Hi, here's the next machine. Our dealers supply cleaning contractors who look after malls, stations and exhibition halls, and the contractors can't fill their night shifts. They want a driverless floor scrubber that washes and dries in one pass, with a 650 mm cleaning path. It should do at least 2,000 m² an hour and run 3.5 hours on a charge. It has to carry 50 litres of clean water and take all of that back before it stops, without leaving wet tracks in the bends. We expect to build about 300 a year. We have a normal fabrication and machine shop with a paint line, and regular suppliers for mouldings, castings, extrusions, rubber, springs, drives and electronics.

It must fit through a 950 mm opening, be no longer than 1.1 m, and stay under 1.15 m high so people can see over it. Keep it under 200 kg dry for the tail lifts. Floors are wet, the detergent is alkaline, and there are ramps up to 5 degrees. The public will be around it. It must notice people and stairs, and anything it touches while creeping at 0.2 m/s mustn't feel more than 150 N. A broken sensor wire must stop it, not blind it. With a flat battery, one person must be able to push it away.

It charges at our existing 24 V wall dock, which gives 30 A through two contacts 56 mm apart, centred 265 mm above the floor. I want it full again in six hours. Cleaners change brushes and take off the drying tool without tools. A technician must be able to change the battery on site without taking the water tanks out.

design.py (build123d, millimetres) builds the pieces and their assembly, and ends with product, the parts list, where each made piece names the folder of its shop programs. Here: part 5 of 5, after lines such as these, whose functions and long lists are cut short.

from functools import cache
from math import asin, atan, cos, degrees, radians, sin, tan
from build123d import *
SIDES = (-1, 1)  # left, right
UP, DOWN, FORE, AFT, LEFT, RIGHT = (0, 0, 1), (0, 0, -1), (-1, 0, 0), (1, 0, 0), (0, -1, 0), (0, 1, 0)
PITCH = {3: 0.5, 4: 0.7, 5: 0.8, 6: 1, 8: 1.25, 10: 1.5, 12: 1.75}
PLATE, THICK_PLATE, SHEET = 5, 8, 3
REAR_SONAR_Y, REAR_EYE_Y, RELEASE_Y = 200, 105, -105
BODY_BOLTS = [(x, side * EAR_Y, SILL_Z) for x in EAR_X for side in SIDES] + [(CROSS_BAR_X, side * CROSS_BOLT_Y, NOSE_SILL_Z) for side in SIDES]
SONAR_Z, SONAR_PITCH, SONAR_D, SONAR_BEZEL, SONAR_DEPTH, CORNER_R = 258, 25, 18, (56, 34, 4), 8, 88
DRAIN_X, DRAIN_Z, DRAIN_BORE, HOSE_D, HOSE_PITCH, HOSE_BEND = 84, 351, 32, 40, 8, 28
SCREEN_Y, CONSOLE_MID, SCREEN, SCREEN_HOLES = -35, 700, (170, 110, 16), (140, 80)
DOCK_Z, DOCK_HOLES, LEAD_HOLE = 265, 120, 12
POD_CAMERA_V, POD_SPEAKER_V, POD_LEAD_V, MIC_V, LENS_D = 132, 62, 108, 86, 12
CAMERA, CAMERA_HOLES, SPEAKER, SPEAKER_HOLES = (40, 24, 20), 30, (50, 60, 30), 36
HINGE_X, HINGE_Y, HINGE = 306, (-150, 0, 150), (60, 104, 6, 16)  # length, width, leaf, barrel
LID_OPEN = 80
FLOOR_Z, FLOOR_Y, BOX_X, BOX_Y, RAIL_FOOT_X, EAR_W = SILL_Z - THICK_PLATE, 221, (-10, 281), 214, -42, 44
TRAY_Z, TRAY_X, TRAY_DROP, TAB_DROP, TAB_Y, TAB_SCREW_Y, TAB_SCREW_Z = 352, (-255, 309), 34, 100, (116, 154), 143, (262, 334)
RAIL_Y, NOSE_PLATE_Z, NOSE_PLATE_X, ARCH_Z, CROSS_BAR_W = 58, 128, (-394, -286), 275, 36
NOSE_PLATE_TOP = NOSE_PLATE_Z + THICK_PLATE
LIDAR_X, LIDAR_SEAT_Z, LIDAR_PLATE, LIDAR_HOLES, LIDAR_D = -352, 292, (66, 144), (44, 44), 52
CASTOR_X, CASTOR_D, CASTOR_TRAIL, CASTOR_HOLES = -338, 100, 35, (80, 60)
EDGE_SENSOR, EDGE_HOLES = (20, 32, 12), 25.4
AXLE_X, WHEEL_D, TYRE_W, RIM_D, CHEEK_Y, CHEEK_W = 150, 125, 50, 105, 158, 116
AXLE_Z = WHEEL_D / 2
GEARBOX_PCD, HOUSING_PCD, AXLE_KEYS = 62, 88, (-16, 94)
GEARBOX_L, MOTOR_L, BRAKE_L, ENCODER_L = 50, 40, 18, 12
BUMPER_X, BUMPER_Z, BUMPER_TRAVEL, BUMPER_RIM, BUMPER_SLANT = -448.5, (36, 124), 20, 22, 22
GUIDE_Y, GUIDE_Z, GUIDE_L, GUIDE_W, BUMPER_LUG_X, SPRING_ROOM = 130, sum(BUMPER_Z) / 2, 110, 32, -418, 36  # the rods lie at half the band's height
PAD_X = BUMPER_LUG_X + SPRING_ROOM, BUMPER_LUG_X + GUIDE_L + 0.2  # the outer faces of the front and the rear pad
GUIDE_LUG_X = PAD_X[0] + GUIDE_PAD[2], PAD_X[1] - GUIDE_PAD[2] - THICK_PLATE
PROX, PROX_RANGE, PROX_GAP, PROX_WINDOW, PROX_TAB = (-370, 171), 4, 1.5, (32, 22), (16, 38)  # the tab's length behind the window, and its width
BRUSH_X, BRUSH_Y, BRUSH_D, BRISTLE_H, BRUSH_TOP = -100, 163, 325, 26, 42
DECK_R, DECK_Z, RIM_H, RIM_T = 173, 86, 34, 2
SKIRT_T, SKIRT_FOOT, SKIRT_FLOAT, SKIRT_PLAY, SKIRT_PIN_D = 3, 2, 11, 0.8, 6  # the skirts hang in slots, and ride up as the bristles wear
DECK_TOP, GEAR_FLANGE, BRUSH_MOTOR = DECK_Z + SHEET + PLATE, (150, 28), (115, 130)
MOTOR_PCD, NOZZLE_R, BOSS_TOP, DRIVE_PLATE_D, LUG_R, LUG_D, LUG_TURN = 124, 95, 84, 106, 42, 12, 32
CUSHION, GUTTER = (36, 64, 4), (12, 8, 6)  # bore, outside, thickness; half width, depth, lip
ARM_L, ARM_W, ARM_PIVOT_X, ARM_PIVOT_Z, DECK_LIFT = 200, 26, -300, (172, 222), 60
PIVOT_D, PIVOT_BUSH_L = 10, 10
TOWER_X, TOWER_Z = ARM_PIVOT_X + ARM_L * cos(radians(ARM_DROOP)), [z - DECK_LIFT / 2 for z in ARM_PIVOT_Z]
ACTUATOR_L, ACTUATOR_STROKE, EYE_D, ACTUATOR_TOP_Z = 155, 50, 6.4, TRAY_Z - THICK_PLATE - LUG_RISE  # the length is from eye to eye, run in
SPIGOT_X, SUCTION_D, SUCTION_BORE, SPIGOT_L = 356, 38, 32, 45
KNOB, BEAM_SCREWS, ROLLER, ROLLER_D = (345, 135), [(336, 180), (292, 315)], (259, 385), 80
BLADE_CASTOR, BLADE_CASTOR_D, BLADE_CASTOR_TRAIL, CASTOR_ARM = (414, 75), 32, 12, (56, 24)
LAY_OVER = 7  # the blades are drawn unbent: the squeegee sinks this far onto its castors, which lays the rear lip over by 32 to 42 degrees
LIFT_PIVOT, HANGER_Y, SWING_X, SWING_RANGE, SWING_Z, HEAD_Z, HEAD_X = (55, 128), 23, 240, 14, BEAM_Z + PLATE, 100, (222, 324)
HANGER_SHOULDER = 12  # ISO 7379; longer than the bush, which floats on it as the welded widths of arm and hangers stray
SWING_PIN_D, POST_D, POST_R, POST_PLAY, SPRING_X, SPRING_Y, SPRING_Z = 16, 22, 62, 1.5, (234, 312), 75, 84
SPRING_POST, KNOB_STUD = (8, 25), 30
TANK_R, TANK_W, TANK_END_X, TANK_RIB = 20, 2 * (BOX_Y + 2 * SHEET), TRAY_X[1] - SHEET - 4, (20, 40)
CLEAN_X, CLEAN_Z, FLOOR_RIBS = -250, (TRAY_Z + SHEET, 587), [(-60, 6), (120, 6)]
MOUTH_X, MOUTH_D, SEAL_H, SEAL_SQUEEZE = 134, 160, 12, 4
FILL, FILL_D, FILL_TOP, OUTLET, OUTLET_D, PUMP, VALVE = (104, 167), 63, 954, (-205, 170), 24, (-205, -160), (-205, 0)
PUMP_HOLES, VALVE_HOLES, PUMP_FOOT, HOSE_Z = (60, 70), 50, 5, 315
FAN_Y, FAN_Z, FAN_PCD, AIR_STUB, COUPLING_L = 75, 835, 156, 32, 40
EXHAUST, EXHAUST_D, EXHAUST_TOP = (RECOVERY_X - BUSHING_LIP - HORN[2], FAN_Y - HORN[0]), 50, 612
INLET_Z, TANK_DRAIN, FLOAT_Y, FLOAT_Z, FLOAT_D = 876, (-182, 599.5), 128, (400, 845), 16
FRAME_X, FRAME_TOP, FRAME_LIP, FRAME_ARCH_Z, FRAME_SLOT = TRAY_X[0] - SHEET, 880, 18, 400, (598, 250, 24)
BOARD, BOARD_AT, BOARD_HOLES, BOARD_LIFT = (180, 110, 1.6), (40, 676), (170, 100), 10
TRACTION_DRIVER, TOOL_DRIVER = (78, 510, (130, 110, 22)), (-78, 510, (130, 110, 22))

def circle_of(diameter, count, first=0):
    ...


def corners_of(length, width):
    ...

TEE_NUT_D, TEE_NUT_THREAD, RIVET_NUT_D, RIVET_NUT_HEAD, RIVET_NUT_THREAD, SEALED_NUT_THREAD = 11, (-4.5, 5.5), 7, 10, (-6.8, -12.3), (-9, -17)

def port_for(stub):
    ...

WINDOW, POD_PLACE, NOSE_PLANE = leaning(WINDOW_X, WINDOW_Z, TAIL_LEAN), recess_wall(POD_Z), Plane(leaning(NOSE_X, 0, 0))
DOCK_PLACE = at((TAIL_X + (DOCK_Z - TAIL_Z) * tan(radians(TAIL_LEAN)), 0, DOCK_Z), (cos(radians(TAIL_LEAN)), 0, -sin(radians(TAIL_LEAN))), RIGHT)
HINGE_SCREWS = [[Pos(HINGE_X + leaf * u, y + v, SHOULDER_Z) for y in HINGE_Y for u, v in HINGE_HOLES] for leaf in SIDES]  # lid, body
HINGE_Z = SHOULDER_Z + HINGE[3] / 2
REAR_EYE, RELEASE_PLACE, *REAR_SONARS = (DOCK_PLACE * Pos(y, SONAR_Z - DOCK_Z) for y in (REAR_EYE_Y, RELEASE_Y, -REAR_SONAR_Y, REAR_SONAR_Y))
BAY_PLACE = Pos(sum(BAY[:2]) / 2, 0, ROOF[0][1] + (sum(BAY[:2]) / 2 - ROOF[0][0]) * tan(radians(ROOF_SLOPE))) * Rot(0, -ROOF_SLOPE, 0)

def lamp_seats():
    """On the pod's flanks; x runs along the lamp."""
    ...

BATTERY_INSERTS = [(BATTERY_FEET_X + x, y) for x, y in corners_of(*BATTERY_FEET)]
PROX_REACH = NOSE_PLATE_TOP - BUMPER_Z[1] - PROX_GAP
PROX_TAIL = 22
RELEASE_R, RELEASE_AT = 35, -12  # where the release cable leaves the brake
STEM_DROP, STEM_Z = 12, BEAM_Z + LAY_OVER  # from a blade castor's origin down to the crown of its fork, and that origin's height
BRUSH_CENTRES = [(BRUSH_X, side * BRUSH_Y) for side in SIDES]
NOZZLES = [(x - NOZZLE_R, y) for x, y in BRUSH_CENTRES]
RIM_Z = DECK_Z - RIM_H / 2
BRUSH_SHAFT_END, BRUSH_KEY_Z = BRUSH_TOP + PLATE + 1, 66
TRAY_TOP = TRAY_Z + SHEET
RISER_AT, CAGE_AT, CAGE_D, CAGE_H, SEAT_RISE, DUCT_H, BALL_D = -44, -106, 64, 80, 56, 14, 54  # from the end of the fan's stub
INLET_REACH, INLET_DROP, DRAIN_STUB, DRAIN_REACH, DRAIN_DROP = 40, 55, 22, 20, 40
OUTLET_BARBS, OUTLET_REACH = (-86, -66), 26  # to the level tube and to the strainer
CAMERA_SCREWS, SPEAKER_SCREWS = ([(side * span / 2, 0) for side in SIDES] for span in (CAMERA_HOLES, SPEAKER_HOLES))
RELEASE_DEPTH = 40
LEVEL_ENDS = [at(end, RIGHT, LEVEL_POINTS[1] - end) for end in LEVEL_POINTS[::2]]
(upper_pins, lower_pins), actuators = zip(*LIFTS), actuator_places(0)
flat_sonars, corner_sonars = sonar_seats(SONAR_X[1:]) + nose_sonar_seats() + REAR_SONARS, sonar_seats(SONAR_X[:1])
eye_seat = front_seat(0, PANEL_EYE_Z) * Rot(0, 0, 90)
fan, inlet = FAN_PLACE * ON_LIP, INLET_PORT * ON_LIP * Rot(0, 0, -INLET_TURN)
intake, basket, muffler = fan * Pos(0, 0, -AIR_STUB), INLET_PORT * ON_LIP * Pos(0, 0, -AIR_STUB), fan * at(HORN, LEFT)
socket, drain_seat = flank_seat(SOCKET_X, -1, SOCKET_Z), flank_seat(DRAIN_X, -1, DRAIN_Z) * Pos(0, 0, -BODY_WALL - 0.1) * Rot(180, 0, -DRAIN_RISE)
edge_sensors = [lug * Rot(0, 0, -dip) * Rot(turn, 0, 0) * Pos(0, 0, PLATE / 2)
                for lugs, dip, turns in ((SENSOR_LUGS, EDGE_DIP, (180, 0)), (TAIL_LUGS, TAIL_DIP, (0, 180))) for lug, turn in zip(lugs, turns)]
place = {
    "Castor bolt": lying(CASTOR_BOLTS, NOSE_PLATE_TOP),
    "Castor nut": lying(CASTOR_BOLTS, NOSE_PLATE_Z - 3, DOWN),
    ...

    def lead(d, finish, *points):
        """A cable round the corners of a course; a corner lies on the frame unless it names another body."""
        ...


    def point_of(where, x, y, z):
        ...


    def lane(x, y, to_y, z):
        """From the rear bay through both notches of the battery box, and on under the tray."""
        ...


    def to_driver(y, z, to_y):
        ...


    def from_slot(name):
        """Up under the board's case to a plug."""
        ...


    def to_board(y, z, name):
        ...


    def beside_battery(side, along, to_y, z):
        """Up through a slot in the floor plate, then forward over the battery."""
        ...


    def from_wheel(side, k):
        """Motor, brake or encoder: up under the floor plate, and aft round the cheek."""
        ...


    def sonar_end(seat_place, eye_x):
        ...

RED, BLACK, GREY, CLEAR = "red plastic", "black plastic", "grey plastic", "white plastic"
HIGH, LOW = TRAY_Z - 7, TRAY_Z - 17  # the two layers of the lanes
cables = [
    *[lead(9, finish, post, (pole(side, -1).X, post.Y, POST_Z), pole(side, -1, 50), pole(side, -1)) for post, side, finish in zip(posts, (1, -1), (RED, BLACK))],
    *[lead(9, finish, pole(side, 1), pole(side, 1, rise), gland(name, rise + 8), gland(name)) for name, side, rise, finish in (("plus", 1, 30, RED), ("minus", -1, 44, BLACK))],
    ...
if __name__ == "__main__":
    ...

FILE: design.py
    for k, (side, name) in enumerate(zip(SIDES, ("left", "right"))):
        for j, (d, finish) in enumerate(((8, BLACK), (4, BLACK), (4, GREY))):
            to_y, z = ((-98, -89, -83)[j], LOW) if side < 0 else ((104, 96, 90)[j], HIGH)
            cables.append(lead(d, finish, *from_wheel(side, j), *beside_battery(side, -4 + 9 * j, to_y, z), *to_driver(to_y, z, TRACTION_DRIVER[0] + side * (50 - 10 * j))))
        brake_y = side * (CHEEK_Y - GEARBOX_L - MOTOR_L + RELEASE_AT)
        across_bay = [(287, 168, 176), (287, -60, 176), (352, RELEASE_Y + 24, 176)] if side > 0 else [(310, -172, 176), (352, RELEASE_Y + 16, 176)]
        cables.append(lead(5, BLACK, (AXLE_X + RELEASE_R, brake_y, AXLE_Z), (202, brake_y, AXLE_Z), (204, side * 101, FLOOR_Z - 12), (292, side * 170, FLOOR_Z - 12), *across_bay,
                           *[point_of(RELEASE_PLACE, 4 * side, -3, -RELEASE_DEPTH - out) for out in (20, 0)]))
        ahead, behind = ([point_of(sensor, -EDGE_SENSOR[0] / 2 - out, -8, EDGE_SENSOR[2] / 2) for out in (0, 16)] for sensor in edge_sensors[k::2])
        to_y, z = ((-113, HIGH), (110, LOW))[k]
        cables += [lead(3.5, GREY, *ahead, (-300, side * 112, 215), *to_board(side * 80, 270, name + " front")),
                   lead(3.5, GREY, *behind, *lane(290, side * 196, to_y, z), *to_board(to_y, z, name + " rear"))]
        box_x, box_z = BRUSH_X - BRUSH_MOTOR[0] / 2 - 12, DECK_TOP + GEAR_FLANGE[1] + 33
        cables.append(lead(10, BLACK, ("deck", box_x, side * (BRUSH_Y - 11), box_z), ("deck", box_x - 50, side * (BRUSH_Y - 11), box_z), (-255, side * 125, 175), *to_driver(side * 108, 250, -52 + 8 * side)))
        cables.append(lead(8, CLEAR, (VALVE[0], side * 12, HOSE_Z - 30), (VALVE[0], side * 12, 259), (VALVE[0] + 4, side * 112, 264), (-222, side * 150, 215), ("deck", *NOZZLES[k], 160), ("deck", *NOZZLES[k], DECK_Z + SHEET + 24)))
        cables.append(lead(4, GREY, *[(PROX[0], side * PROX[1], NOSE_PLATE_TOP + PROX_TAIL + rise) for rise in (0, 16)], (-300, side * 150, 180), *to_board(side * 97, 250, name + " bumper")))
        lamp, u = lamp_seats()[k].position, side * 5
        cables.append(lead(2.5, BLACK, point_of(POD_PLACE, *lamp), point_of(POD_PLACE, lamp.X, lamp.Y, 8), point_of(POD_PLACE, side * 46, POD_LEAD_V - 2, 9), point_of(POD_PLACE, u, POD_LEAD_V - 1, 9),
                           point_of(POD_PLACE, u, POD_LEAD_V - 1, -12), (FRAME_X - 9, from_slot(name + " lamp")[0][1], BOARD_AT[1]), (FRAME_X - 9, from_slot(name + " lamp")[0][1], FRAME_SLOT[0]), *from_slot(name + " lamp")))
        band, bulge_seat, nose, corner, step = flat_sonars[k], flat_sonars[2 + k], flat_sonars[4 + k], corner_sonars[k], -side * SONAR_PITCH / 2
        cables += [lead(3.5, GREY, point_of(nose, 0, 2.2, 0), point_of(nose, 0, 2.2, -50), *to_board(side * 86, 262, "sonar")),
                   lead(3.5, GREY, point_of(nose, 0, -2.2, 0), point_of(nose, 0, -2.2, -42), *sonar_end(corner, -step)[::-1]),
                   lead(3.5, GREY, *sonar_end(corner, step), (-285, side * 200, 272), (-235, side * 212, 272), *sonar_end(band, -step)[::-1]),
                   lead(3.5, GREY, *sonar_end(band, step), (-140, side * 245, SONAR_Z), (20, side * 245, SONAR_Z), *sonar_end(bulge_seat, -step)[::-1]),
                   lead(3.5, GREY, *sonar_end(bulge_seat, step), (250, side * 315, 285), (365, side * 285, 285), *sonar_end(REAR_SONARS[k], -step)[::-1])]

    # ============================================================ product
    def some(name, *numbers):
        return [f"{name}-{n}" for n in numbers]

    def every(name, count=None):
        return some(name, *range(1, (count or len(place[name])) + 1))

    def way_of(where, sign=1):
        return [round(sign * v, 5) for v in Plane(where).z_dir]

    def put(copies, way=None, travel=30, **more):
        return {"put": [copies] if isinstance(copies, str) else copies, **({"from": list(way), "travel": travel} if way else {}), **more}

    def each(name, travel, numbers=None, sign=1):
        """A step for each copy, along its own axis."""
        return [put(f"{name}-{n}", way_of(place[name][n - 1], sign), travel) for n in numbers or range(1, len(place[name]) + 1)]

    def round_about(name, travel, numbers, *moves):
        """A step for each copy that has to be brought round a corner: along its own axis, then these moves."""
        return [put(f"{name}-{n}", path=[way_of(place[name][n - 1], travel), *map(list, moves)]) for n in numbers]

    def group(name, steps, way, travel, **more):
        return [{"group": name, "steps": steps}, put("@" + name, way, travel, **more)]

    def made(material, finish, *names):
        return {name: {"folder": name.lower().replace(" ", "_"), "material": material, "finish": finish} for name in names}

    def standard(size, *names):
        return {name: {"bought": size, "finish": "stainless steel"} for name in names}

    def locked(size, *names):
        return standard(size + " with locking patch", *names)

    def unit(name, finish, material, grams, *threads):
        return {"bought": name, "finish": finish, "material": material, "grams": grams, **({"threads": [t for group_of in threads for t in group_of]} if threads else {})}

    def tapped(size, spots, mouth, end, pitch=None, male=False):
        return [{"male": male, "d": size, "pitch": pitch or PITCH[size], "from": [x, y, mouth], "to": [x, y, end]} for x, y in spots]

    def stud(size, root, tip, pitch=None):
        return tapped(size, [(0, 0)], root, tip, pitch, True)

    def joined(how, first, *others):
        return [[other, first, how] for other in others]

    def hinge(name, on, point, axis, moves=None, **more):
        return {"name": name, "type": "hinge", "on": on, "moves": moves or name, "at": list(point), "axis": list(axis), **more}

    STEEL, STAINLESS, ALUMINIUM, PAINT, BLUE, RUBBER_RED = "mild steel S235", "stainless steel 304", "aluminium 6061-T6", "black paint", "#3d5878 plastic", "#a8343c rubber"
    WHEEL_UNIT = "brushless planetary gear motor 24 V 200 W, 20:1, 11 N m, hollow shaft 20, IP67, with encoder and spring-applied brake with cable release"
    BRUSH_UNIT = "DC gear motor 24 V 300 W, 15:1, 200 rpm, 14 N m, shaft 20, IP65"
    ACTUATOR = "linear actuator 24 V 900 N, 10 mm/s, stroke 50, self-locking, with end switches, IP65"
    CASTOR, SMALL_CASTOR = "swivel castor 100 x 32, non-marking polyurethane, plate 100 x 85, 150 kg", "squeegee swivel castor 32 x 13, stem M10 x 30, stainless"
    SONAR, TORQUE_HINGE, HOSE = "ultrasonic sensor pair 24 V 40 kHz, RS-485, in push-in rubber bezel", "torque hinge 60 x 104, 8 holes, 5 N m", "corrugated drain hose 32 bore with cuff and tethered cap"
    SOCKET, DOCK, CAGE = "charging socket 30 V 30 A, M22 barrel, 2 poles and pilot", "docking contact block 30 V 30 A, 2 poles", "float shut-off, ball in stainless screen, with riser 38"
    STOP, KEY = "emergency stop button 22 mm, 40 mm head, twist release, 2 NC", "panel key switch 22 mm, 2 positions, 24 V 10 A"
    BATTERY_CONNECTOR = "battery connector pair SB175, 175 A 24 V, 2 poles, with pull handle"
    shoulder = "shoulder screw {} x {}, M{}, ISO 7379, stainless, with locking patch".format

    pieces = {
        **made(STEEL, PAINT, "Floor plate", "Battery box", "Box rib", "Rear plate", "Rail", "Nose plate", "Cross bar", "Lidar plate", "Cheek", "Gusset", "Hanger", "Bridge", "Lug", "Guide lug", "Frame bar", "Tray",
               "Sensor lug", "Tail lug", "Splash guard", "Bumper band", "Bumper flange", "Bumper lug", "Deck plate", "Motor plate", "Deck rim", "Tower", "Float lug", "Deck arm",
               "Lift bar", "Head plate", "Arm lug", "Stop post", "Swing plate", "Swing boss", "Strap anchor"),
        **made(STAINLESS, "stainless steel", "Skirt strap", "Brush boss", "Drive plate", "Rear strap", "Front strap", "Tank strap", "Bumper spring", "Swing spring", "Squeegee beam", "Spigot", "Castor arm",
               "Bay cover", "Strap boss"),
        **made("stainless steel 303", "stainless steel", "Axle", "Inner spacer", "Outer spacer", "Seal sleeve"),
        **made("steel C45", "zinc steel", "Actuator pin"),
        **made(ALUMINIUM, PAINT, "Bearing housing", "Wheel hub", "Squeegee core"),  # coated outside their fits, the hubs before their tyres are moulded on
        **made("galvanised steel DX51D", "zinc steel", "Electronics frame"),
        **made("rubber NR", "#8d8d88 rubber", "Tyre"),
        **made("acetal (POM)", "#a09c98 plastic", "Hub cap"),
        **made("acetal (POM)", BLACK, "Guide pad"),
        **made("rubber NR", RUBBER_RED, "Left skirt", "Right skirt", "Rear blade", "Front blade"),
        **made("HDPE", BLUE, "Body", "Recess liner", "Hatch well"),
        **made("HDPE", "#d8d8d0 plastic", "Clean tank", "Recovery tank", "Fill pipe", "Exhaust pipe", "Tank prop"),
        **made("PETG", "clear", "Mouth cover"),
        **made(STEEL, "#3d5878 paint", "Service door"),
        **made("HDPE", "#26262a plastic", "Lid"),
        **made("ABS", "#26262a plastic", "Pod", "Brow", "Front panel", "Nose", "Board case"),
        **made("FR4", "green plastic", "Control board"),
        **standard("BEARING 6004", "Bearing outer ring", "Bearing inner ring"),
        **locked("ISO4762 M3x16", "Edge screw"),
        **locked("ISO4762 M5x30", "Gearbox screw"),
        **locked("ISO4762 M6x16", "Frame screw"),
        **locked("ISO4762 M6x20", "Housing screw", "Battery screw"),
        **locked("ISO4762 M6x60", "Strap screw"),
        **locked("ISO4762 M8x20", "Shaft screw", "Body bolt", "Motor bolt"),
        **standard("ISO4762 M8x25", "Castor bolt"),
        **standard("ISO7380 M3x6", "Board screw"),
        **locked("ISO7380 M4x8", "Box screw", "Facing screw"),
        **standard("ISO7380 M4x12", "Sensor screw"),
        **locked("ISO7380 M4x16", "Pad screw"),
        **standard("STUD M5x16", "Pump stud"),
        **standard("STUD M4x12", "Lip stud"),
        **locked("ISO7380 M5x10", "Plate screw"),
        **standard("ISO7380 M5x14", "Panel screw"),
        **locked("ISO7380 M5x16", "Blade screw"),
        **locked("ISO7380 M5x20", "Fan screw"),
        **standard("TAPPING 4.2x16", "Pod screw", "Case screw"),
        **standard("WOOD 4x14", "Cover screw"),
        **standard("ISO10642 M5x20", "Hinge screw", "Clip screw"),
        **standard("ISO10511 M4", "Lip nut"),
        **standard("ISO7040 M5", "Brow nut", "Pump nut"),
        **standard("ISO7040 M8", "Castor nut"),
        **standard("ISO4035 M10", "Stem nut"),
        **standard("ISO4035 M10x1", "Nozzle nut"),
        **standard("ISO4035 M12", "Swing nut"),
        **standard("CLINCH M4", "Box nut"),
        **standard("CLINCH M5", "Plate nut"),
        **standard("DIN6799 4", "Pin clip"),
        **standard("STANDOFF M3x10", "Standoff"),
        "Cap ring": {"bought": "ORING 79x3", "finish": "black rubber"},
        "Shaft washer": unit("heavy washer 8.4 x 23 x 4, DIN 6340, stainless", "stainless steel", "stainless steel", 11),
        "Rivet nut": unit("blind rivet nut M5, countersunk, grip 3.5 to 5.5, stainless", "stainless steel", "stainless steel", 2, tapped(5, [(0, 0)], *RIVET_NUT_THREAD)),
        "Fan nut": unit("closed-end blind rivet nut M5, sealing head, grip 7 to 9, stainless", "stainless steel", "stainless steel", 4, tapped(5, [(0, 0)], *SEALED_NUT_THREAD)),
        "Edge trim": unit("edge trim for 3 mm sheet, EPDM, 46 long", "black rubber", "rubber EPDM", 3),
        "Long edge trim": unit("edge trim for 3 mm sheet, EPDM, 138 long", "black rubber", "rubber EPDM", 8),
        "Grommet": unit("rubber grommet for a 24 mm hole, 24 x 19, 3 mm panel", "black rubber", "rubber EPDM", 2),
        "Slot grommet": unit("rubber grommet strip for a 250 x 24 slot, 3 mm panel", "black rubber", "rubber EPDM", 16),
        "Floor grommet": unit("rubber grommet for a 46 x 14 slot, 8 mm panel", "black rubber", "rubber EPDM", 5),
        "Coupling": unit("straight rubber coupler 38, 40 long, EPDM", "black rubber", "rubber EPDM", 27),
        "Well seal": unit("push-on edge seal with hollow sponge bead 15 x 12, EPDM, 860 long", "black rubber", "foam", 90),
        "Bay seal": unit("glazing strip for a 5 mm wall and a 1.5 mm panel, EPDM, 900 long", "black rubber", "rubber EPDM", 60),
        "Terminal boot": unit("insulating boot for a stud terminal, EPDM", "black rubber", "rubber EPDM", 3),
        "Battery boot": unit("insulating boot for a battery terminal, EPDM", "black rubber", "rubber EPDM", 8),
        "Hose clamp": unit("worm-drive hose clamp 25 to 40, stainless", "stainless steel", "stainless steel", 15),
        **{name + " bushing": unit(f"tank bushing {stub} x {port_for(stub)}, for a wall of 5 to 8, EPDM", "black rubber", "rubber EPDM", round(stub / 10, 1))
           for name, stub in (("Float", FLOAT_D), ("Drain", DRAIN_BORE), ("Air", SUCTION_D))},
        "Key": unit("parallel key DIN6885 A 6 x 6 x 20, stainless", "stainless steel", "stainless steel", 5),
        "Tee nut": unit("press-in flange nut M8 for plastics, knurled, stainless", "stainless steel", "stainless steel", 9, tapped(8, [(0, 0)], *TEE_NUT_THREAD)),
        "Pivot screw": unit(shoulder(PIVOT_D, PIVOT_BUSH_L, 8), "stainless steel", "stainless steel", 21, stud(8, 0, -13)),
        "Long pivot screw": unit(shoulder(PIVOT_D, HANGER_SHOULDER, 8), "stainless steel", "stainless steel", 22, stud(8, 0, -13)),
        "Roller screw": unit(shoulder(10, 20, 8), "stainless steel", "stainless steel", 27, stud(8, 0, -13)),
        "Guide screw": unit(shoulder(10, GUIDE_L, 8), "stainless steel", "stainless steel", 83, stud(8, 0, -13)),
        "Swing screw": unit(shoulder(SWING_PIN_D, 40, 12), "stainless steel", "stainless steel", 116, stud(12, 0, -18)),
        "Spring post": unit(shoulder(*SPRING_POST, 6), "stainless steel", "stainless steel", 18, stud(6, 0, -11)),
        "Skirt screw": unit("low-head shoulder screw 6 x 6, M5, stainless, with locking patch", "stainless steel", "stainless steel", 3.6, stud(5, 0, -6)),
        "Door screw": unit("knurled thumb screw M5 x 16, with collar, head 20 x 11.5", "stainless steel", "stainless steel", 16, stud(5, 0, -16)),
        "Pivot bush": unit("flanged plain bush 10 x 12 x 10, flange 18, plastic", GREY, "acetal (POM)", 0.7),
        "Swing bush": unit("flanged plain bush 16 x 18 x 12, flange 24, plastic", GREY, "acetal (POM)", 1.2),
        "Shaft seal": unit("rotary shaft seal 25 x 37 x 7, type AS, nbr", "black rubber", "rubber NBR", 10),
        "Star knob": unit(f"star knob 40, M8x{KNOB_STUD} stainless stud, DIN 6336", BLACK, "PA6", 37, stud(8, 0, -KNOB_STUD)),
        "Wheel gearbox": unit(WHEEL_UNIT, "steel", "steel", 1150, tapped(5, circle_of(GEARBOX_PCD, 4), 0, -14)),
        "Wheel gearbox output": unit(WHEEL_UNIT, "steel", "steel", 130),
        "Wheel motor": unit(WHEEL_UNIT, PAINT, "steel", 950),
        "Wheel brake": unit(WHEEL_UNIT, "zinc steel", "steel", 330),
        "Wheel encoder": unit(WHEEL_UNIT, BLACK, "PA6", 30),
        "Castor plate": unit(CASTOR, "zinc steel", "steel", 295),
        "Castor fork": unit(CASTOR, "zinc steel", "steel", 304),
        "Castor wheel": unit(CASTOR, "#8d8d88 plastic", "TPU", 198),
        "Blade castor stem": unit(SMALL_CASTOR, "stainless steel", "stainless steel", 23, stud(10, -8, 22)),
        "Blade castor fork": unit(SMALL_CASTOR, "stainless steel", "stainless steel", 23),
        "Blade castor wheel": unit(SMALL_CASTOR, GREY, "TPU", 9),
        "Guard roller": unit("guard roller 80 x 15, bore 10, polyurethane", "#7d827c plastic", "TPU", 64),
        "Brush gearbox": unit(BRUSH_UNIT, "#58585c paint", "aluminium", 1700, tapped(8, circle_of(MOTOR_PCD, 4, 45), 0, 16)),
        "Brush motor": unit(BRUSH_UNIT, PAINT, "steel", 5200),
        "Brush shaft": unit(BRUSH_UNIT, "stainless steel", "stainless steel", 260, tapped(8, [(0, 0)], BRUSH_SHAFT_END, BRUSH_SHAFT_END + 22)),
        "Brush": unit("disc brush 325, polypropylene bristles, three lugs, gimbal centre, water ring", BLACK, "PP", 1400),
        "Brush cushion": unit("self-adhesive sponge washer {} x {} x {}, closed-cell EPDM".format(*CUSHION), "black rubber", "foam", 2),
        "Nozzle": unit("hose nozzle M10 x 1, barb 6, brass", "brass", "brass", 16, stud(10, 0, -8, 1)),
        "Actuator case": unit(ACTUATOR, "aluminium", "aluminium", 680),
        "Actuator rod": unit(ACTUATOR, "stainless steel", "stainless steel", 215),
        "Bumper switch": unit(f"inductive proximity switch M12 x 1, 24 V 200 mA, PNP NO, flush, range {PROX_RANGE}, IP67, with lock nut", "nickel", "brass", 22, stud(12, 0, -PROX_REACH, 1)),
        "Bumper facing": unit("self-adhesive fender profile 90 x 25 x 8, non-marking EPDM, 760 long", "#1c1c1e rubber", "rubber EPDM", 635),
        "Drop sensor": unit("optical distance switch 24 V 0.5 W, PNP NO, IP67", "#b8b8c8 plastic", "ABS", 25),
        "Edge sensor": unit("laser distance switch 24 V 1 W, range 1.5 m, PNP NO, holes at 25.4, IP67", BLACK, "ABS", 20),
        "Lidar": unit("2D lidar 270 deg 25 m, 12 V 4 W, Ethernet, IP67", BLACK, "PC", 330, tapped(4, corners_of(*LIDAR_HOLES), 0, 10)),
        "Camera": unit("depth camera module 5 V 2 W, USB", BLACK, "aluminium", 40, tapped(4, CAMERA_SCREWS, 0, CAMERA[2])),
        "Speaker": unit("boxed loudspeaker 4 ohm 5 W, with microphone", BLACK, "ABS", 110, tapped(4, SPEAKER_SCREWS, 0, 10)),
        "Cooling fan": unit("axial fan 40 x 40 x 20, 12 V 2 W, 18 m3/h, IP55", BLACK, "PA6", 20),
        "Lamp": unit("LED signal strip 24 V 2 W, self-adhesive", "#d6d4d8 plastic", "PC", 8),
        "Sonar": unit(SONAR, BLACK, "rubber EPDM", 22),
        "Corner sonar": unit(SONAR, BLACK, "rubber EPDM", 24),
        "Sonar ring": unit(SONAR, "aluminium", "aluminium", 0.4),
        "Screen": unit("touch screen 7 inch 12 V 5 W, IP65", BLACK, "PC", 380, tapped(4, corners_of(*SCREEN_HOLES), 0, 10)),
        "Stop button": unit(STOP, RED, "PA6", 55, stud(22, 0, -16, 1.5)),
        "Key switch": unit(KEY, "chrome", "zinc", 70, stud(22, 0, -16, 1.5)),
        "Release handle": unit("turn-to-lock pull handle, M22 barrel, with two Bowden cables and 2 NC contacts 24 V 2 A", "yellow plastic", "PA6", 55, stud(22, 0, -16, 1.5)),
        "Switch nut": unit("panel nut M22 x 1.5", BLACK, "PA6", 2, tapped(22, [(0, 0)], 0, 6, 1.5)),
        "Charge socket": unit(SOCKET, BLACK, "PA6", 25, stud(22, 0, -16, 1.5)),
        "Socket insert": unit(SOCKET, "nickel", "brass", 15),
        "Dock block": unit(DOCK, BLACK, "PA6", 100, tapped(5, [(side * DOCK_HOLES / 2, 0) for side in SIDES], 0, 11)),
        "Dock contact": unit(DOCK, "copper", "copper", 17),
        "Battery": unit("LiFePO4 battery 25.6 V 150 Ah 150 A, with fuse, protection board, thermistors, CAN and two fused charge ports behind ideal diodes", "#30343a plastic", "ABS", 34000,
                        tapped(6, BATTERY_INSERTS, 0, 15)),
        "Battery socket": unit(BATTERY_CONNECTOR, RED, "PC", 130),
        "Battery plug": unit(BATTERY_CONNECTOR, RED, "PC", 150),
        "Fuse box": unit("sealed fuse box IP66 with cable glands and minus bar, bolt-on fuses 125 A and 10 A 58 V", BLACK, "PA6", 330),
        "Contactor": unit("sealed DC contactor 150 A, IP67, coil 24 V 3 W, with mirror contact", BLACK, "PA6", 450),
        "Traction driver": unit("dual brushless driver 24 V 2 x 25 A, with brake outputs, enable and limit inputs, CAN", "aluminium", "aluminium", 600),
        "Tool driver": unit("motor driver 24 V, 3 x 30 A and 2 x 5 A bridges, enable input, CAN", "aluminium", "aluminium", 600),
        "Computer": unit("fanless navigation computer 12 V 25 W, with inertial sensor and radio", PAINT, "aluminium", 900),
        "Converter": unit("DC converter 24 V to 12 V 60 W, with fused 24 V outlet 5 A", "aluminium", "aluminium", 220),
        "Pump": unit("self-priming diaphragm pump 24 V 24 W, 2.5 l/min", BLACK, "PP", 620),
        "Valve": unit("solenoid valve 24 V 6 W, normally closed, two outlets", BLACK, "PA6", 180),
        "Tank outlet": unit("weld-in tank outlet 24 with barbs 10 and 8, HDPE", CLEAR, "HDPE", 22),
        "Strainer": unit("line strainer 80 mesh with tap and screw-off bowl, barbs 8", GREY, "PP", 110),
        "Float switch": unit("float switch 24 V, side entry, push-in 16", CLEAR, "PP", 18),
        "Fill cap": unit("push-on cap 63, vented", "blue plastic", "TPE", 28),
        "Mouth seal": unit("push-on edge seal with hollow sponge bead, EPDM, 170 N/m at a third, ring 160", "black rubber", "foam", 60),
        "Suction fan": unit("two-stage bypass suction fan 24 V 400 W, 12 kPa, closed case with stubs 38", "zinc steel", "steel", 2300),
        "Muffler": unit("foam-lined muffler 38", BLACK, "PP", 90),
        "Float cage": unit(CAGE, "stainless steel", "stainless steel", 330),
        "Float ball": unit(CAGE, CLEAR, "PP", 12),  # it rises with the water and shuts the intake 14 above the float switch; listed with the frame
        "Debris basket": unit("debris basket 80, stub 38, stainless", "stainless steel", "stainless steel", 150),
        "Inlet elbow": unit("hose elbow 38, push-in", BLACK, "PP", 37),
        "Drain elbow": unit("hose elbow 32, push-in", BLACK, "PP", 23),
        "Sump elbow": unit("weld-in hose elbow 32, HDPE", CLEAR, "HDPE", 19),
        "Drain hose": {**unit(HOSE, "#222224 plastic", "TPE", 220), "flexible": True},
        "Drain cuff": unit(HOSE, "#222224 plastic", "TPE", 55),
        "Drain cap": unit(HOSE, "#222224 plastic", "TPE", 16),
        "Hose clip": unit("snap-in pipe clip 40", BLACK, "PA6", 4),
        "Level elbow": unit("push-in elbow 12 with barbs 12 and 10", "#c8ccd0 plastic", "PP", 9),
        "Vent elbow": unit("push-in elbow 12 with barb 12 and socket 4", "#c8ccd0 plastic", "PP", 7),
        "Level tube": {**unit("PVC hose 12 x 16, translucent", "#dcdfdc plastic", "PVC", 30), "flexible": True},
        "Hinge body leaf": unit(TORQUE_HINGE, PAINT, "zinc", 140),
        "Hinge lid leaf": unit(TORQUE_HINGE, PAINT, "zinc", 120),
    }

    bodies, joins, joints, stops, loops, drives, wheel_steps, deck_steps, brush_steps = {"frame": []}, [], [], [], [], [], [], [], []
    for k, (side, name) in enumerate(zip(SIDES, ("left", "right"))):
        n, out, inward = k + 1, (0, side, 0), (0, -side, 0)
        inside, outside = 2 * k + 1, 2 * k + 2
        bodies[name + " wheel"] = [f"{piece}-{n}" for piece in ("Axle", "Inner spacer", "Seal sleeve", "Wheel gearbox output", "Wheel hub", "Tyre", "Shaft washer", "Shaft screw", "Hub cap", "Cap ring")] \
            + some("Bearing inner ring", inside, outside) + some("Key", inside, outside)
        bodies[name + " brush"] = [f"{piece}-{n}" for piece in ("Brush shaft", "Brush boss", "Drive plate", "Brush cushion", "Brush")] + [f"Key-{4 + n}", f"Shaft washer-{2 + n}", f"Shaft screw-{2 + n}"]
        bodies[name + " lower arm"] = [f"Deck arm-{n}", *some("Pivot bush", n, 2 + n)]
        bodies[name + " upper arm"] = [f"Deck arm-{2 + n}", *some("Pivot bush", 4 + n, 6 + n)]
        skirt, skirt_screws = f"{name.title()} skirt-1", every("Skirt screw")[5 * k:5 * k + 5]
        bodies[name + " skirt"] = [skirt, f"Skirt strap-{n}", *skirt_screws]
        stops += [{"joint": name + " skirt", "at": z, "between": [skirt_screws[0], f"Deck rim-{n}"]} for z in (0, SKIRT_FLOAT)]
        bodies.update({name + " roller": [f"Guard roller-{n}"], name + " blade castor": [f"Blade castor fork-{n}"], name + " blade wheel": [f"Blade castor wheel-{n}"]})
        joins += [*joined("press", f"Bearing housing-{n}", *some("Bearing outer ring", inside, outside), f"Shaft seal-{n}"), *joined("press", f"Axle-{n}", *some("Bearing inner ring", inside, outside)),
                  [f"Tyre-{n}", f"Wheel hub-{n}", "overmould"], *joined("press", f"Cap ring-{n}", f"Hub cap-{n}", f"Wheel hub-{n}"), [f"Brush boss-{n}", f"Drive plate-{n}", "weld"], [f"Brush-{n}", f"Drive plate-{n}", "snap"],
                  *joined("press", f"Deck arm-{n}", *some("Pivot bush", n, 2 + n)), *joined("press", f"Deck arm-{2 + n}", *some("Pivot bush", 4 + n, 6 + n)),
                  [f"Pivot bush-{8 + n}", f"Lift bar-{n}", "press"], [f"Brush cushion-{n}", f"Drive plate-{n}", "glue"], *joined("press", skirt, *skirt_screws),
                  *joined("weld", f"Rail-{n}", "Floor plate-1", "Battery box-1", "Box rib-1", "Nose plate-1", "Cross bar-1", "Lidar plate-1", "Bridge-1", "Frame bar-1"),
                  *joined("weld", f"Cheek-{n}", "Floor plate-1", *some("Gusset", inside, outside)), *joined("weld", "Floor plate-1", f"Hanger-{n}", *some("Gusset", inside, outside)),
                  [f"Sensor lug-{n}", "Cross bar-1", "weld"], [f"Tail lug-{n}", "Rear plate-1", "weld"], ["Splash guard-1", f"Cheek-{n}", "weld"],
                  [f"Lug-{n}", "Bridge-1", "weld"], [f"Lug-{2 + n}", "Bridge-2", "weld"], *joined("weld", "Nose plate-1", *some("Guide lug", n, 2 + n)), [f"Bumper lug-{n}", "Bumper flange-1", "weld"],
                  [f"Deck rim-{n}", "Deck plate-1", "weld"], *joined("weld", "Motor plate-1", f"Tower-{n}", f"Float lug-{n}"), *joined("weld", "Head plate-1", f"Lift bar-{n}", f"Arm lug-{n}")]
        blade_castor = (BLADE_CASTOR[0], side * BLADE_CASTOR[1])
        joints += [hinge(name + " wheel", "frame", (AXLE_X, side * CHEEK_Y, AXLE_Z), LEFT),
                   {"name": name + " skirt", "type": "slide", "on": "deck", "moves": name + " skirt", "at": [*BRUSH_CENTRES[k], RIM_Z], "axis": list(UP), "range": [0, SKIRT_FLOAT], "holds_by": "load"},
                   hinge(name + " lower arm", "frame", (ARM_PIVOT_X, side * RAIL_Y, ARM_PIVOT_Z[0]), LEFT), hinge(name + " upper arm", "frame", (ARM_PIVOT_X, side * RAIL_Y, ARM_PIVOT_Z[1]), LEFT),
                   hinge(name + " brush", "deck", (*BRUSH_CENTRES[k], DECK_Z), (0, 0, side)), hinge(name + " roller", "squeegee", (ROLLER[0], side * ROLLER[1], SWING_Z), UP),
                   hinge(name + " blade castor", "squeegee", (*blade_castor, STEM_Z), UP),
                   hinge(name + " blade wheel", name + " blade castor", (blade_castor[0] + BLADE_CASTOR_TRAIL, blade_castor[1], LAY_OVER + BLADE_CASTOR_D / 2), LEFT)]
        loops += [{"between": [f"{name} {level} arm", "deck"], "at": [TOWER_X, side * RAIL_Y, z], "axis": list(LEFT)} for level, z in zip(("lower", "upper"), TOWER_Z) if (name, level) != ("left", "lower")]
        drives += [{"joint": name + " wheel", "by": [f"Wheel gearbox-{n}", f"Wheel gearbox output-{n}"], "rated": 11, "peak": 22, "speed": 942, "brake": True},
                   {"joint": name + " brush", "by": [f"Brush gearbox-{n}", f"Brush shaft-{n}"], "rated": 14, "peak": 28, "speed": 1200, "brake": False}]
        wheel_steps += [
            *group(name + " drive", [
                put(f"Bearing housing-{n}"),
                *group(name + " axle", [put(f"Axle-{n}"), put([f"Bearing outer ring-{inside}", f"Bearing inner ring-{inside}"], out, 110), put([f"Inner spacer-{n}", f"Outer spacer-{n}"], out, 100),
                                        put([f"Bearing outer ring-{outside}", f"Bearing inner ring-{outside}"], out, 60)], inward, 115),
                put(f"Seal sleeve-{n}", out, 48), put(f"Shaft seal-{n}", out, 45), *each("Key", 10, [inside]),
                put([f"Wheel {part}-{n}" for part in ("gearbox", "gearbox output", "motor", "brake", "encoder")], inward, 40), *each("Gearbox screw", 35, range(4 * k + 1, 4 * k + 5))], out, 135),
            *each("Housing screw", 25, range(4 * k + 1, 4 * k + 5)), *each("Key", 10, [outside]),
            *group(name + " wheel", [put(f"Wheel hub-{n}"), put(f"Tyre-{n}", out, 55)], out, 45), *each("Shaft washer", 20, [n]), *each("Shaft screw", 35, [n]),
            *group(name + " cap", [put(f"Hub cap-{n}"), put(f"Cap ring-{n}", inward, 10)], out, 20)]
        deck_steps += [
            put(skirt, DOWN, 40), put(f"Skirt strap-{n}", DOWN, 90), *each("Skirt screw", 16, range(5 * k + 1, 5 * k + 6)),
            *[step for arm, bush in ((n, n), (2 + n, 4 + n)) for step in (*group(f"arm {arm}", [put(f"Deck arm-{arm}"), *each("Pivot bush", 12, [bush, bush + 2])], out, 20), *each("Pivot screw", 26, [bush + 2]))],
            put([f"Brush {part}-{n}" for part in ("gearbox", "motor", "shaft")], UP, 60), *each("Motor bolt", 25, range(4 * k + 1, 4 * k + 5)), *each("Key", 10, [4 + n]),
            *group(name + " hub", [put(f"Drive plate-{n}"), put(f"Brush boss-{n}", UP, 10), put(f"Brush cushion-{n}", DOWN, 10)], DOWN, 45),
            *each("Shaft washer", 10, [2 + n]), *each("Shaft screw", 25, [2 + n])]
        brush_steps.append(put(f"Brush-{n}", DOWN, 50, turn={"at": [*BRUSH_CENTRES[k], 0], "axis": list(UP), "angle": side * LUG_TURN}))

    lid_nuts = len(HINGE_SCREWS[0])
    bodies.update({
        "castor": ["Castor fork-1"],
        "castor wheel": ["Castor wheel-1"],
        "bumper": ["Bumper band-1", "Bumper flange-1", "Bumper facing-1", *every("Facing screw"), *every("Bumper lug", 2), *every("Guide screw")],
        "deck": ["Deck plate-1", "Motor plate-1", "Actuator pin-3", "Pin clip-3", *some("Pivot screw", 3, 4, 7, 8), *every("Motor bolt"),
                 *[copy for name in ("Deck rim", "Tower", "Float lug", "Brush gearbox", "Brush motor", "Nozzle", "Nozzle nut") for copy in every(name, 2)]],
        "deck actuator": ["Actuator case-1"],
        "deck ram": ["Actuator rod-1"],
        "squeegee actuator": ["Actuator case-2"],
        "squeegee ram": ["Actuator rod-2"],
        "squeegee arm": ["Head plate-1", "Swing screw-1", "Swing nut-1", "Stop post-1", "Actuator pin-4", "Pin clip-4", *every("Lift bar", 2), *every("Arm lug", 2), *some("Pivot bush", 9, 10), *some("Spring post", 1, 2)],
        "squeegee": ["Swing plate-1", "Swing boss-1", "Squeegee core-1", "Squeegee beam-1", "Spigot-1", "Rear blade-1", "Front blade-1", "Rear strap-1", "Front strap-1", *some("Spring post", 3, 4),
                     *every("Blade castor stem", 2), *every("Castor arm", 2), *[copy for name in ("Swing bush", "Blade screw", "Roller screw", "Stem nut", "Star knob") for copy in every(name)]],
        "lid": ["Lid-1", *every("Hinge lid leaf", 3), *every("Rivet nut", lid_nuts), *every("Hinge screw", lid_nuts)],
    })
    ports = [("Float switch-1", "Float bushing-1", "Clean tank-1"), ("Float switch-2", "Float bushing-2", "Recovery tank-1"), ("Inlet elbow-1", "Air bushing-1", "Recovery tank-1"),
             ("Suction fan-1", "Air bushing-2", "Recovery tank-1"), ("Drain elbow-1", "Drain bushing-1", "Body-1")]
    sonars = every("Sonar", 8) + every("Corner sonar", 2)
    joins += [
        *joined("weld", "Battery box-1", "Floor plate-1", "Box rib-1", *every("Strap anchor", 4)), ["Bridge-2", "Rear plate-1", "weld"],  # MAG
        ["Bumper flange-1", "Bumper band-1", "weld"], ["Motor plate-1", "Deck plate-1", "weld"], ["Swing boss-1", "Swing plate-1", "weld"], ["Stop post-1", "Head plate-1", "weld"],
        *joined("weld", "Squeegee beam-1", "Spigot-1", *every("Castor arm", 2)), *[[f"Strap boss-{n}", f"Tank strap-{(n + 1) // 2}", "weld"] for n in range(1, 5)],  # TIG
        *joined("weld", "Clean tank-1", "Fill pipe-1", "Exhaust pipe-1", "Tank outlet-1"), *joined("weld", "Recovery tank-1", "Tank prop-1", "Sump elbow-1"),
        *joined("weld", "Body-1", "Recess liner-1", "Hatch well-1"),  # hot gas
        *joined("press", "Swing boss-1", *every("Swing bush")), *joined("press", "Electronics frame-1", *every("Standoff"), *every("Box nut")[:8], "Grommet-1", "Slot grommet-1"),
        *joined("press", "Tray-1", *every("Pump stud"), *every("Lip stud")), *joined("press", "Battery box-1", *every("Plate nut")), *joined("press", "Rear plate-1", *every("Box nut")[8:]),
        *joined("clamp", "Battery box-1", *some("Edge trim", 1, 2)), *joined("clamp", "Rear plate-1", "Edge trim-3", "Long edge trim-1"),
        *joined("clamp", "Tray-1", *some("Edge trim", 4, 5)), *joined("press", "Floor plate-1", *every("Floor grommet")), ["Well seal-1", "Hatch well-1", "press"],
        *[[f"Pin clip-{n}", f"Actuator pin-{n}", "snap"] for n in range(1, 5)],
        ["Clean tank-1", "Tray-1", "rests"], ["Recovery tank-1", "Clean tank-1", "rests"],  # both straps draw them down on the tray
        ["Fill cap-1", "Fill pipe-1", "press"], ["Mouth seal-1", "Recovery tank-1", "press"], ["Mouth cover-1", "Mouth seal-1", "rests"],
        ["Bay seal-1", "Body-1", "snap"], ["Bay seal-1", "Bay cover-1", "press"],
        *joined("press", "Battery-1", *every("Battery boot")), *joined("press", "Contactor-1", *every("Terminal boot")),
        *[join for fitting, bushing, wall in ports for join in joined("press", bushing, fitting, wall)],
        *joined("crimp", "Lid-1", *every("Rivet nut")[:lid_nuts]), *joined("crimp", "Body-1", *every("Rivet nut")[lid_nuts:]), *joined("crimp", "Recovery tank-1", *every("Fan nut")),
        *joined("press", "Coupling-1", "Suction fan-1", "Float cage-1"), *joined("press", "Coupling-2", "Inlet elbow-1", "Debris basket-1"), *joined("press", "Coupling-3", "Suction fan-1", "Muffler-1"),
        *joined("snap", "Body-1", "Level elbow-1", "Vent elbow-1"),
        *joined("press", "Body-1", *every("Tee nut"), *sonars[:4], *sonars[6:]), *joined("press", "Nose-1", *sonars[4:6]),
        *joined("press", "Dock block-1", *every("Dock contact", 2)), *joined("glue", "Pod-1", *every("Lamp")), ["Bumper facing-1", "Bumper band-1", "glue"],
        *joined("press", "Level tube-1", "Level elbow-1", "Vent elbow-1"),
        ["Drain hose-1", "Drain elbow-1", "press"], ["Hose clamp-1", "Drain hose-1", "clamp"], *joined("snap", "Drain hose-1", *every("Hose clip")),
    ]
    joints = [
        hinge("castor", "frame", (CASTOR_X, 0, NOSE_PLATE_Z), UP),
        hinge("castor wheel", "castor", (CASTOR_X - CASTOR_TRAIL, 0, CASTOR_D / 2), LEFT),
        {"name": "bumper", "type": "slide", "on": "frame", "moves": "bumper", "at": [GUIDE_LUG_X[0], 0, GUIDE_Z], "axis": list(AFT), "range": [0, BUMPER_TRAVEL]},
        hinge("deck", "left lower arm", (TOWER_X, -RAIL_Y, TOWER_Z[0]), LEFT),
        hinge("squeegee arm", "frame", (LIFT_PIVOT[0], 0, LIFT_PIVOT[1]), LEFT),
        hinge("squeegee swing", "squeegee arm", (SWING_X, 0, HEAD_Z), UP, "squeegee", range=[-SWING_RANGE, SWING_RANGE]),  # any further, the front blade would meet a tyre
        hinge("lid", "frame", (HINGE_X, 0, HINGE_Z), RIGHT, range=[0, LID_OPEN], holds_by=["Hinge body leaf-1", "Hinge lid leaf-1"]),  # all three hold it, 15 N m against 8
    ] + joints
    # Each lift is drawn with its pin at the top of the slot, where it begins to lift. Below 0 the tool stays on the floor under its own weight and the pin
    # runs down the slot. That leaves 11 for the bristles' wear; from where they work, the blade castors can sink 15 and rise 32, as on a ramp of 6.5 degrees.
    raised = {}
    for n, (name, carrier, upper, lower) in enumerate(zip(("deck", "squeegee"), ("deck", "squeegee arm"), upper_pins, lower_pins), 1):
        raised[name + " lift"] = run_in = round((upper - lower).length - ACTUATOR_L, 1)
        joints += [hinge(name + " actuator", "frame", upper, LEFT),
                   {"name": name + " lift", "type": "slide", "on": name + " actuator", "moves": name + " ram", "at": list(lower), "axis": way_of(actuators[n - 1]), "range": [run_in - ACTUATOR_STROKE, run_in]}]
        loops.append({"between": [name + " ram", carrier], "at": list(lower), "axis": list(LEFT)})
        drives.append({"joint": name + " lift", "by": [f"Actuator case-{n}", f"Actuator rod-{n}"], "rated": 900, "peak": 900, "speed": 10, "brake": True})  # its screw locks itself
    ordered, reached = [], {"frame"}
    while len(ordered) < len(joints):  # each joint after the one that carries it
        ordered += [joint for joint in joints if joint["on"] in reached and joint not in ordered]
        reached |= {joint["moves"] for joint in ordered}

    def by_the_mouth(copies, x, y):
        """What is fitted inside the recovery tank is drawn off its stub, brought under the mouth and lifted out; x and y are its middle."""
        return put(copies, path=[[MOUTH_X - x, 0, 0], *[[0, -y, 0]] * bool(y), [0, 0, 330]])

    pod_way, UPWARD, THROUGH_FLOOR = way_of(POD_PLACE), [0, 0, 300], [0, 0, -700]
    order = [
        # the chassis is welded in a jig and coated
        put("Floor plate-1"), *group("battery box", [put("Battery box-1"), *each("Plate nut", 5)], UP, 30), put("Box rib-1", FORE), put(every("Rail", 2), FORE, 45), put("Nose plate-1", DOWN), put("Cross bar-1", FORE, 45),
        put(["Lidar plate-1", "Frame bar-1"], UP, 70), *group("bridge", [put("Bridge-1"), put(some("Lug", 1, 2), DOWN)], UP, 40), *[put(some("Strap anchor", n, n + 2), way) for n, way in ((1, LEFT), (2, RIGHT))],
        put(every("Cheek", 2) + every("Hanger", 2) + every("Guide lug", 4) + every("Sensor lug", 2), DOWN), put(every("Gusset", 4), DOWN, 60), put("Splash guard-1", FORE),
        *each("Edge trim", 40, [1, 2]), *each("Floor grommet", 14, sign=-1),
        # running gear
        put(["Castor plate-1", "Castor fork-1", "Castor wheel-1"], DOWN), *each("Castor bolt", 25), *each("Castor nut", 14),
        put(every("Guide pad", 4), DOWN, 50), *each("Pad screw", 20), put(every("Bumper spring", 2), FORE, 10),
        *group("bumper", [put("Bumper band-1"), put("Bumper flange-1", UP), put(every("Bumper lug", 2), DOWN), put("Bumper facing-1", FORE), *each("Facing screw", 12)], FORE, 110),
        *each("Guide screw", GUIDE_L + 16), *each("Bumper switch", 32),
        put("Drop sensor-1", UP), *each("Box screw", 12, [11, 12]), *each("Edge sensor", 20, [1, 2]), *each("Edge screw", 20, range(1, 5)), put("Lidar-1", UP), *each("Sensor screw", 16, range(1, 5)),
        # the lifts
        put(["Actuator case-1", "Actuator rod-1"], way_of(actuators[0], -1)), *round_about("Actuator pin", 100, [1], UPWARD), put("Pin clip-1", AFT, 14),
        *group("deck", [put("Deck plate-1"), put("Motor plate-1", UP), put(every("Deck rim", 2), DOWN), put(every("Tower", 2) + every("Float lug", 2), UP), *each("Nozzle", 16), *each("Nozzle nut", 14), *deck_steps], DOWN, 290),
        *each("Pivot screw", 26, [1, 2, 5, 6]), *round_about("Actuator pin", 37, [3], UPWARD), put("Pin clip-3", AFT, 14), *brush_steps,
        {"group": "squeegee arm", "steps": [
            put("Head plate-1"), put(every("Lift bar", 2), FORE), put(every("Arm lug", 2), UP), put("Stop post-1", DOWN, 12), *each("Pivot bush", 12, [9, 10]), *each("Spring post", 14, [1, 2]),
            *group("swing plate", [put("Swing plate-1"), put("Swing boss-1", UP, 12), *each("Swing bush", 14), *each("Spring post", 14, [3, 4])], DOWN, 42),
            *each("Swing screw", 62), *each("Swing nut", 12), put("Swing spring-1", LEFT, 20), put("Swing spring-2", RIGHT, 20)]},
        put("@squeegee arm", path=[[70, 0, 0], [0, 0, -150]]),
        *each("Long pivot screw", 28), *wheel_steps,
        *group("squeegee", [
            put("Squeegee beam-1"), put(["Spigot-1", *every("Castor arm", 2)], UP), put("Squeegee core-1", DOWN), *each("Blade screw", 20, range(11, 15)), put("Rear blade-1", DOWN, 60), put("Rear strap-1", DOWN, 60),
            put("Front blade-1", DOWN, 60), put("Front strap-1", DOWN, 60), *each("Blade screw", 20, range(1, 11)), *each("Guard roller", 10), *each("Roller screw", 36),
            *[put([f"Blade castor {part}-{n}" for part in ("stem", "fork", "wheel")], DOWN, 26) for n in (1, 2)], *each("Stem nut", 20)], AFT, 120),
        *each("Star knob", 28),
        # tray, tanks and electronics
        *group("tray", [put("Tray-1"), *each("Pump stud", 20, sign=-1), *each("Lip stud", 16, sign=-1), *each("Edge trim", 20, [4, 5]), put(["Pump-1", "Valve-1"], DOWN), *each("Pump nut", 12),
                        put(["Fuse box-1", "Strainer-1"], AFT), put(["Battery socket-1", "Battery plug-1"], AFT), *each("Lip nut", 30)], UP, 120),
        *group("clean tank", [put("Clean tank-1"), put("Fill pipe-1", UP, 12), put("Exhaust pipe-1", UP, 240), put("Tank outlet-1", DOWN, 10), *each("Float bushing", 8, [1])], UP, 380),
        *each("Float switch", 72, [1]),
        *group("recovery tank", [
            put("Recovery tank-1"), put("Tank prop-1", UP, 345), *each("Air bushing", 8), *each("Float bushing", 8, [2]), put(["Inlet elbow-1", "Sump elbow-1"], AFT, 34), *each("Float switch", 72, [2]),
            *each("Fan nut", 22), put("Suction fan-1", FORE, 34), *each("Fan screw", 24), *each("Coupling", 24, [3]), put("Muffler-1", DOWN, 24),
            by_the_mouth("Coupling-1", intake.position.X, FAN_Y), by_the_mouth(["Float cage-1", "Float ball-1"], intake.position.X + 70, FAN_Y),
            by_the_mouth("Coupling-2", basket.position.X, 0), by_the_mouth("Debris basket-1", basket.position.X - 56, 0), put("Mouth seal-1", UP, 14)], UP, 400),
        *[step for n in (1, 2) for step in group(f"strap {n}", [put(f"Tank strap-{n}"), put(some("Strap boss", 2 * n - 1, 2 * n), DOWN)], UP, 730)], *each("Strap screw", 65),
        put("Fill cap-1", UP, 20), put("Mouth cover-1", UP),
        *group("electronics", [
            put("Electronics frame-1"), *each("Standoff", 14, sign=-1), *each("Box nut", 5, range(1, 9)), put(["Grommet-1", "Slot grommet-1"], FORE, 8),
            put(["Traction driver-1", "Tool driver-1"], FORE), put(["Computer-1", "Converter-1", "Control board-1"], AFT),
            *each("Box screw", 12, range(1, 9)), *each("Board screw", 10), put("Board case-1", AFT), *each("Case screw", 20)], FORE, 50),
        *each("Frame screw", 20),
        # the battery slides in from the rear, and comes out the same way with tray and tanks in place
        *group("battery", [put("Battery-1"), *each("Battery boot", 22)], AFT, 300), *each("Battery screw", 24),

        *group("rear plate", [
            put("Rear plate-1"), *group("actuator's bridge", [put("Bridge-2"), put(some("Lug", 3, 4), DOWN)], AFT, 10), put(every("Tail lug", 2), AFT, 10),
            *each("Box nut", 5, [9, 10]), *each("Edge trim", 20, [3]), *each("Long edge trim", 20), *each("Edge sensor", 20, [3, 4]), *each("Edge screw", 20, range(5, 9)),
            put("Contactor-1", AFT), *each("Box screw", 12, [9, 10]), *each("Terminal boot", 16),
            put(["Actuator case-2", "Actuator rod-2"], DOWN), *each("Actuator pin", 37, [2]), put("Pin clip-2", AFT, 14)], AFT, 100),
        *each("Plate screw", 14), *each("Actuator pin", 37, [4]), put("Pin clip-4", AFT, 14),
        # the body is fitted out on the bench and lowered over all. Its leads and the drain hose are then coupled through the service door and the bay in the roof,
        # the level hose and the brakes' cables from below; they are parted the same way before it is lifted off. The battery's plug goes in last
        *group("body", [
            put("Body-1"), put("Recess liner-1", way_of(WINDOW), 100), put("Hatch well-1", UP, 40), put("Well seal-1", DOWN, 12),
            *[step for n, (x, y, _) in enumerate(BODY_BOLTS, 1) for step in round_about("Tee nut", 30, [n], (-x, -y, 0), THROUGH_FLOOR)],
            put(["Camera-1", "Speaker-1", *every("Cooling fan", 2)], pod_way), *each("Sensor screw", 16, range(7, 11)), *each("Pod screw", 20, range(5, 9)),
            put("Pod-1", pod_way, 40), *each("Pod screw", 20, range(1, 5)), *each("Lamp", 6),
            put("Brow-1", FORE, 100), *each("Panel screw", 18, [1, 2]), *each("Brow nut", 10),
            put("Camera-2", path=[way_of(eye_seat, -200), THROUGH_FLOOR]), *each("Sensor screw", 16, [5, 6]), put(["Front panel-1", "Nose-1"], FORE), *round_about("Cover screw", 200, range(1, 5), THROUGH_FLOOR),
            *[put([sonar, *some("Sonar ring", 2 * k + 1, 2 * k + 2)], way_of(where), 12) for k, (sonar, where) in enumerate(zip(sonars, flat_sonars + corner_sonars))],
            put(["Charge socket-1", "Socket insert-1"], way_of(socket), 30), put(["Screen-1", "Stop button-1", "Key switch-1"], AFT, 52), *round_about("Sensor screw", 200, range(11, 15), THROUGH_FLOOR),
            put("Release handle-1", way_of(RELEASE_PLACE), 45), *each("Switch nut", 46, [1, 2]), *round_about("Switch nut", 200, [3, 4], THROUGH_FLOOR),
            put("Camera-3", path=[way_of(REAR_EYE, -200), THROUGH_FLOOR]), *each("Sensor screw", 16, [15, 16]),
            put(["Dock block-1", *every("Dock contact", 2)], way_of(DOCK_PLACE)), *round_about("Panel screw", 200, [3, 4], THROUGH_FLOOR),
            *round_about("Drain bushing", 200, [1], THROUGH_FLOOR), put("Drain elbow-1", path=[way_of(drain_seat, 200), THROUGH_FLOOR]), *each("Rivet nut", 16, range(lid_nuts + 1, len(place["Rivet nut"]) + 1)),
            *each("Hose clip", 10), *each("Clip screw", 60),
            *group("level gauge", [put("Level tube-1"), *[put(name, [-v for v in Plane(end).x_dir], 20) for name, end in zip(("Level elbow-1", "Vent elbow-1"), LEVEL_ENDS)]], RIGHT, 50)], UP, 800),
        *each("Body bolt", 20), *group("drain hose", [put(["Drain hose-1", "Drain cuff-1", "Drain cap-1"]), put("Hose clamp-1", way_of(drain_seat), 12)], way_of(drain_seat, -1), 50),
        put("Service door-1", AFT), *each("Door screw", 20), put("Bay seal-1", way_of(BAY_PLACE), 10), put("Bay cover-1", way_of(BAY_PLACE), 10),
        *group("lid", [put("Lid-1"), *each("Rivet nut", 16, range(1, lid_nuts + 1))], UP, 70), *[put([f"Hinge body leaf-{n}", f"Hinge lid leaf-{n}"], UP) for n in (1, 2, 3)], *each("Hinge screw", 24),
    ]

    product = {
        "name": "Autonomous floor scrubber",
        "yearly": 300,
        "pieces": pieces,
        "bodies": bodies,
        "joins": joins,
        "joints": ordered,
        "loops": loops,
        "drives": drives,
        "stops": [{"joint": "bumper", "at": 0, "between": ["Guide screw-1", "Guide pad-3"]}, {"joint": "bumper", "at": BUMPER_TRAVEL, "between": ["Bumper flange-1", "Guide lug-1"]},
                  *[{"joint": "squeegee swing", "at": side * SWING_RANGE, "between": ["Swing plate-1", "Stop post-1"]} for side in SIDES], *stops],
        "springs": [*[{"copy": f"Bumper spring-{n}", "from": ["bumper", [BUMPER_LUG_X, side * GUIDE_Y, GUIDE_Z]], "to": ["frame", [PAD_X[0], side * GUIDE_Y, GUIDE_Z]]} for n, side in enumerate(SIDES, 1)],
                    *[{"copy": f"Swing spring-{n}", "from": ["squeegee arm", [SPRING_X[0] - SPRING_POST[0] / 2, side * SPRING_Y, SPRING_Z]],
                       "to": ["squeegee", [SPRING_X[1] + SPRING_POST[0] / 2, side * SPRING_Y, SPRING_Z]]} for n, side in enumerate(SIDES, 1)]],
        "rolls": {"along": list(FORE), "wheels": [["left wheel", "Tyre-1"], ["right wheel", "Tyre-2"], ["castor wheel", "Castor wheel-1"]]},
        # Supply. The battery gives 25.6 V, 150 A at most, through its own fuse, the battery plug and the main fuse of 125 A. The plug, behind the service door, parts both poles.
        # Socket and dock each charge with 30 A on two cores of 6 mm2, at ports of their own whose diodes keep the one that is out of use dead.
        # Switched rail, 25.6 V, 64 A rated and 116 A at peak, on 16 mm2 for 105 C through the contactor, which the control board precharges over 47 ohm:
        #   traction driver: each wheel's motor (10 A rated, 20 A at peak), brake and encoder, on three cables a side along the lanes over the battery;
        #   tool driver: both brush motors (14 A rated, 28 A at peak) on slack loops to the deck and the suction fan (16 A), each on 2 x 2.5 mm2; both actuators (2 A each).
        # Keyed rail, 25.6 V, 5 A, from the fuse box's 10 A fuse through the key switch to the converter, and back to the tool driver's minus:
        #   12 V, 5 A to the computer, which feeds lidar, the three cameras, speaker and screen on their data cables, and both cooling fans,
        #   which blow room air in through the pod's vents, over the electronics and out through the floor;
        #   25.6 V, 2.5 A to the control board: pump, valve, both lamps, contactor coil, floats and the bus of the ten sonars. Both bumper switches,
        #   the drop sensor and the four edge sensors have a plug and an input each, on a supply that the controller pulses to prove them.
        # CAN joins computer, battery, control board and both drivers.
        # Stop circuit. Two channels run through the stop button and the brakes' release handle, one contact of each in each: the first feeds the contactor's coil,
        # the second enables both drivers. Either stops the drives and lets the wheel brakes close, while the computer stays on; with the handle out, nothing drives.
        # The controller reads both channels and the contactor's mirror contact, and doesn't start if they differ.
        # The charger's plug ties the socket's pilot to minus, which holds the coil off past the controller.
        # Bumper, drop and front edge sensors also open the traction driver's forward limit, and the rear edge sensors its reverse limit, by logic of their own: the robot can still back off.
        # Lidar and sonars slow it to 0.2 m/s near an obstacle. From that it stops in 15 at rated torque and 9 at peak, 10 ms of delay included; the bumper yields 17 after switching.
        # A lead with several cores is one cable. Plugs, the ties every 150 mm and at both ends of each slack loop, and the clamps of the inner hoses aren't drawn,
        # and the harness has no steps in the order
        "cables": cables,
        "order": order,
        "tools": [{"on": "Clean tank-1", "at": [(CLEAN_X + TANK_END_X) / 2, 0, sum(CLEAN_Z) / 2], "payload_kg": 50}],
        "carries": [{"on": ["Clean tank-1"], "newtons": 490}],
        "show": [{"move": raised, "seconds": 1},
                 {"move": {"roll": 250}, "seconds": 1},
                 {"move": {"deck lift": 0, "squeegee lift": 0, "left brush": 360, "right brush": 360}, "seconds": 1},
                 {"move": {"roll": 700, "left brush": 1800, "right brush": 1800, "squeegee swing": 10}, "seconds": 1.5, "steady": True},
                 {"move": {"roll": 1150, "left brush": 3240, "right brush": 3240, "squeegee swing": 0}, "seconds": 1.5, "steady": True},
                 {"move": {"lid": 60}, "seconds": 1}],
        "spec": {"size": [1000, 850, 1000], "volts": 25.6, "run_hours": 3.5,
                 "grams": 178000,
                 "flows": [{"of": "air", "in": list(point_of(inlet, INLET_DROP - 3, 0, INLET_REACH)), "out": [*EXHAUST, TRAY_Z + 3], "bore": DUCT_H - 3},
                           {"of": "water", "in": [*FILL, FILL_TOP - 10], "out": [OUTLET[0], OUTLET[1] + OUTLET_REACH - 2, TRAY_TOP + OUTLET_BARBS[1]], "bore": 6}]},
    }
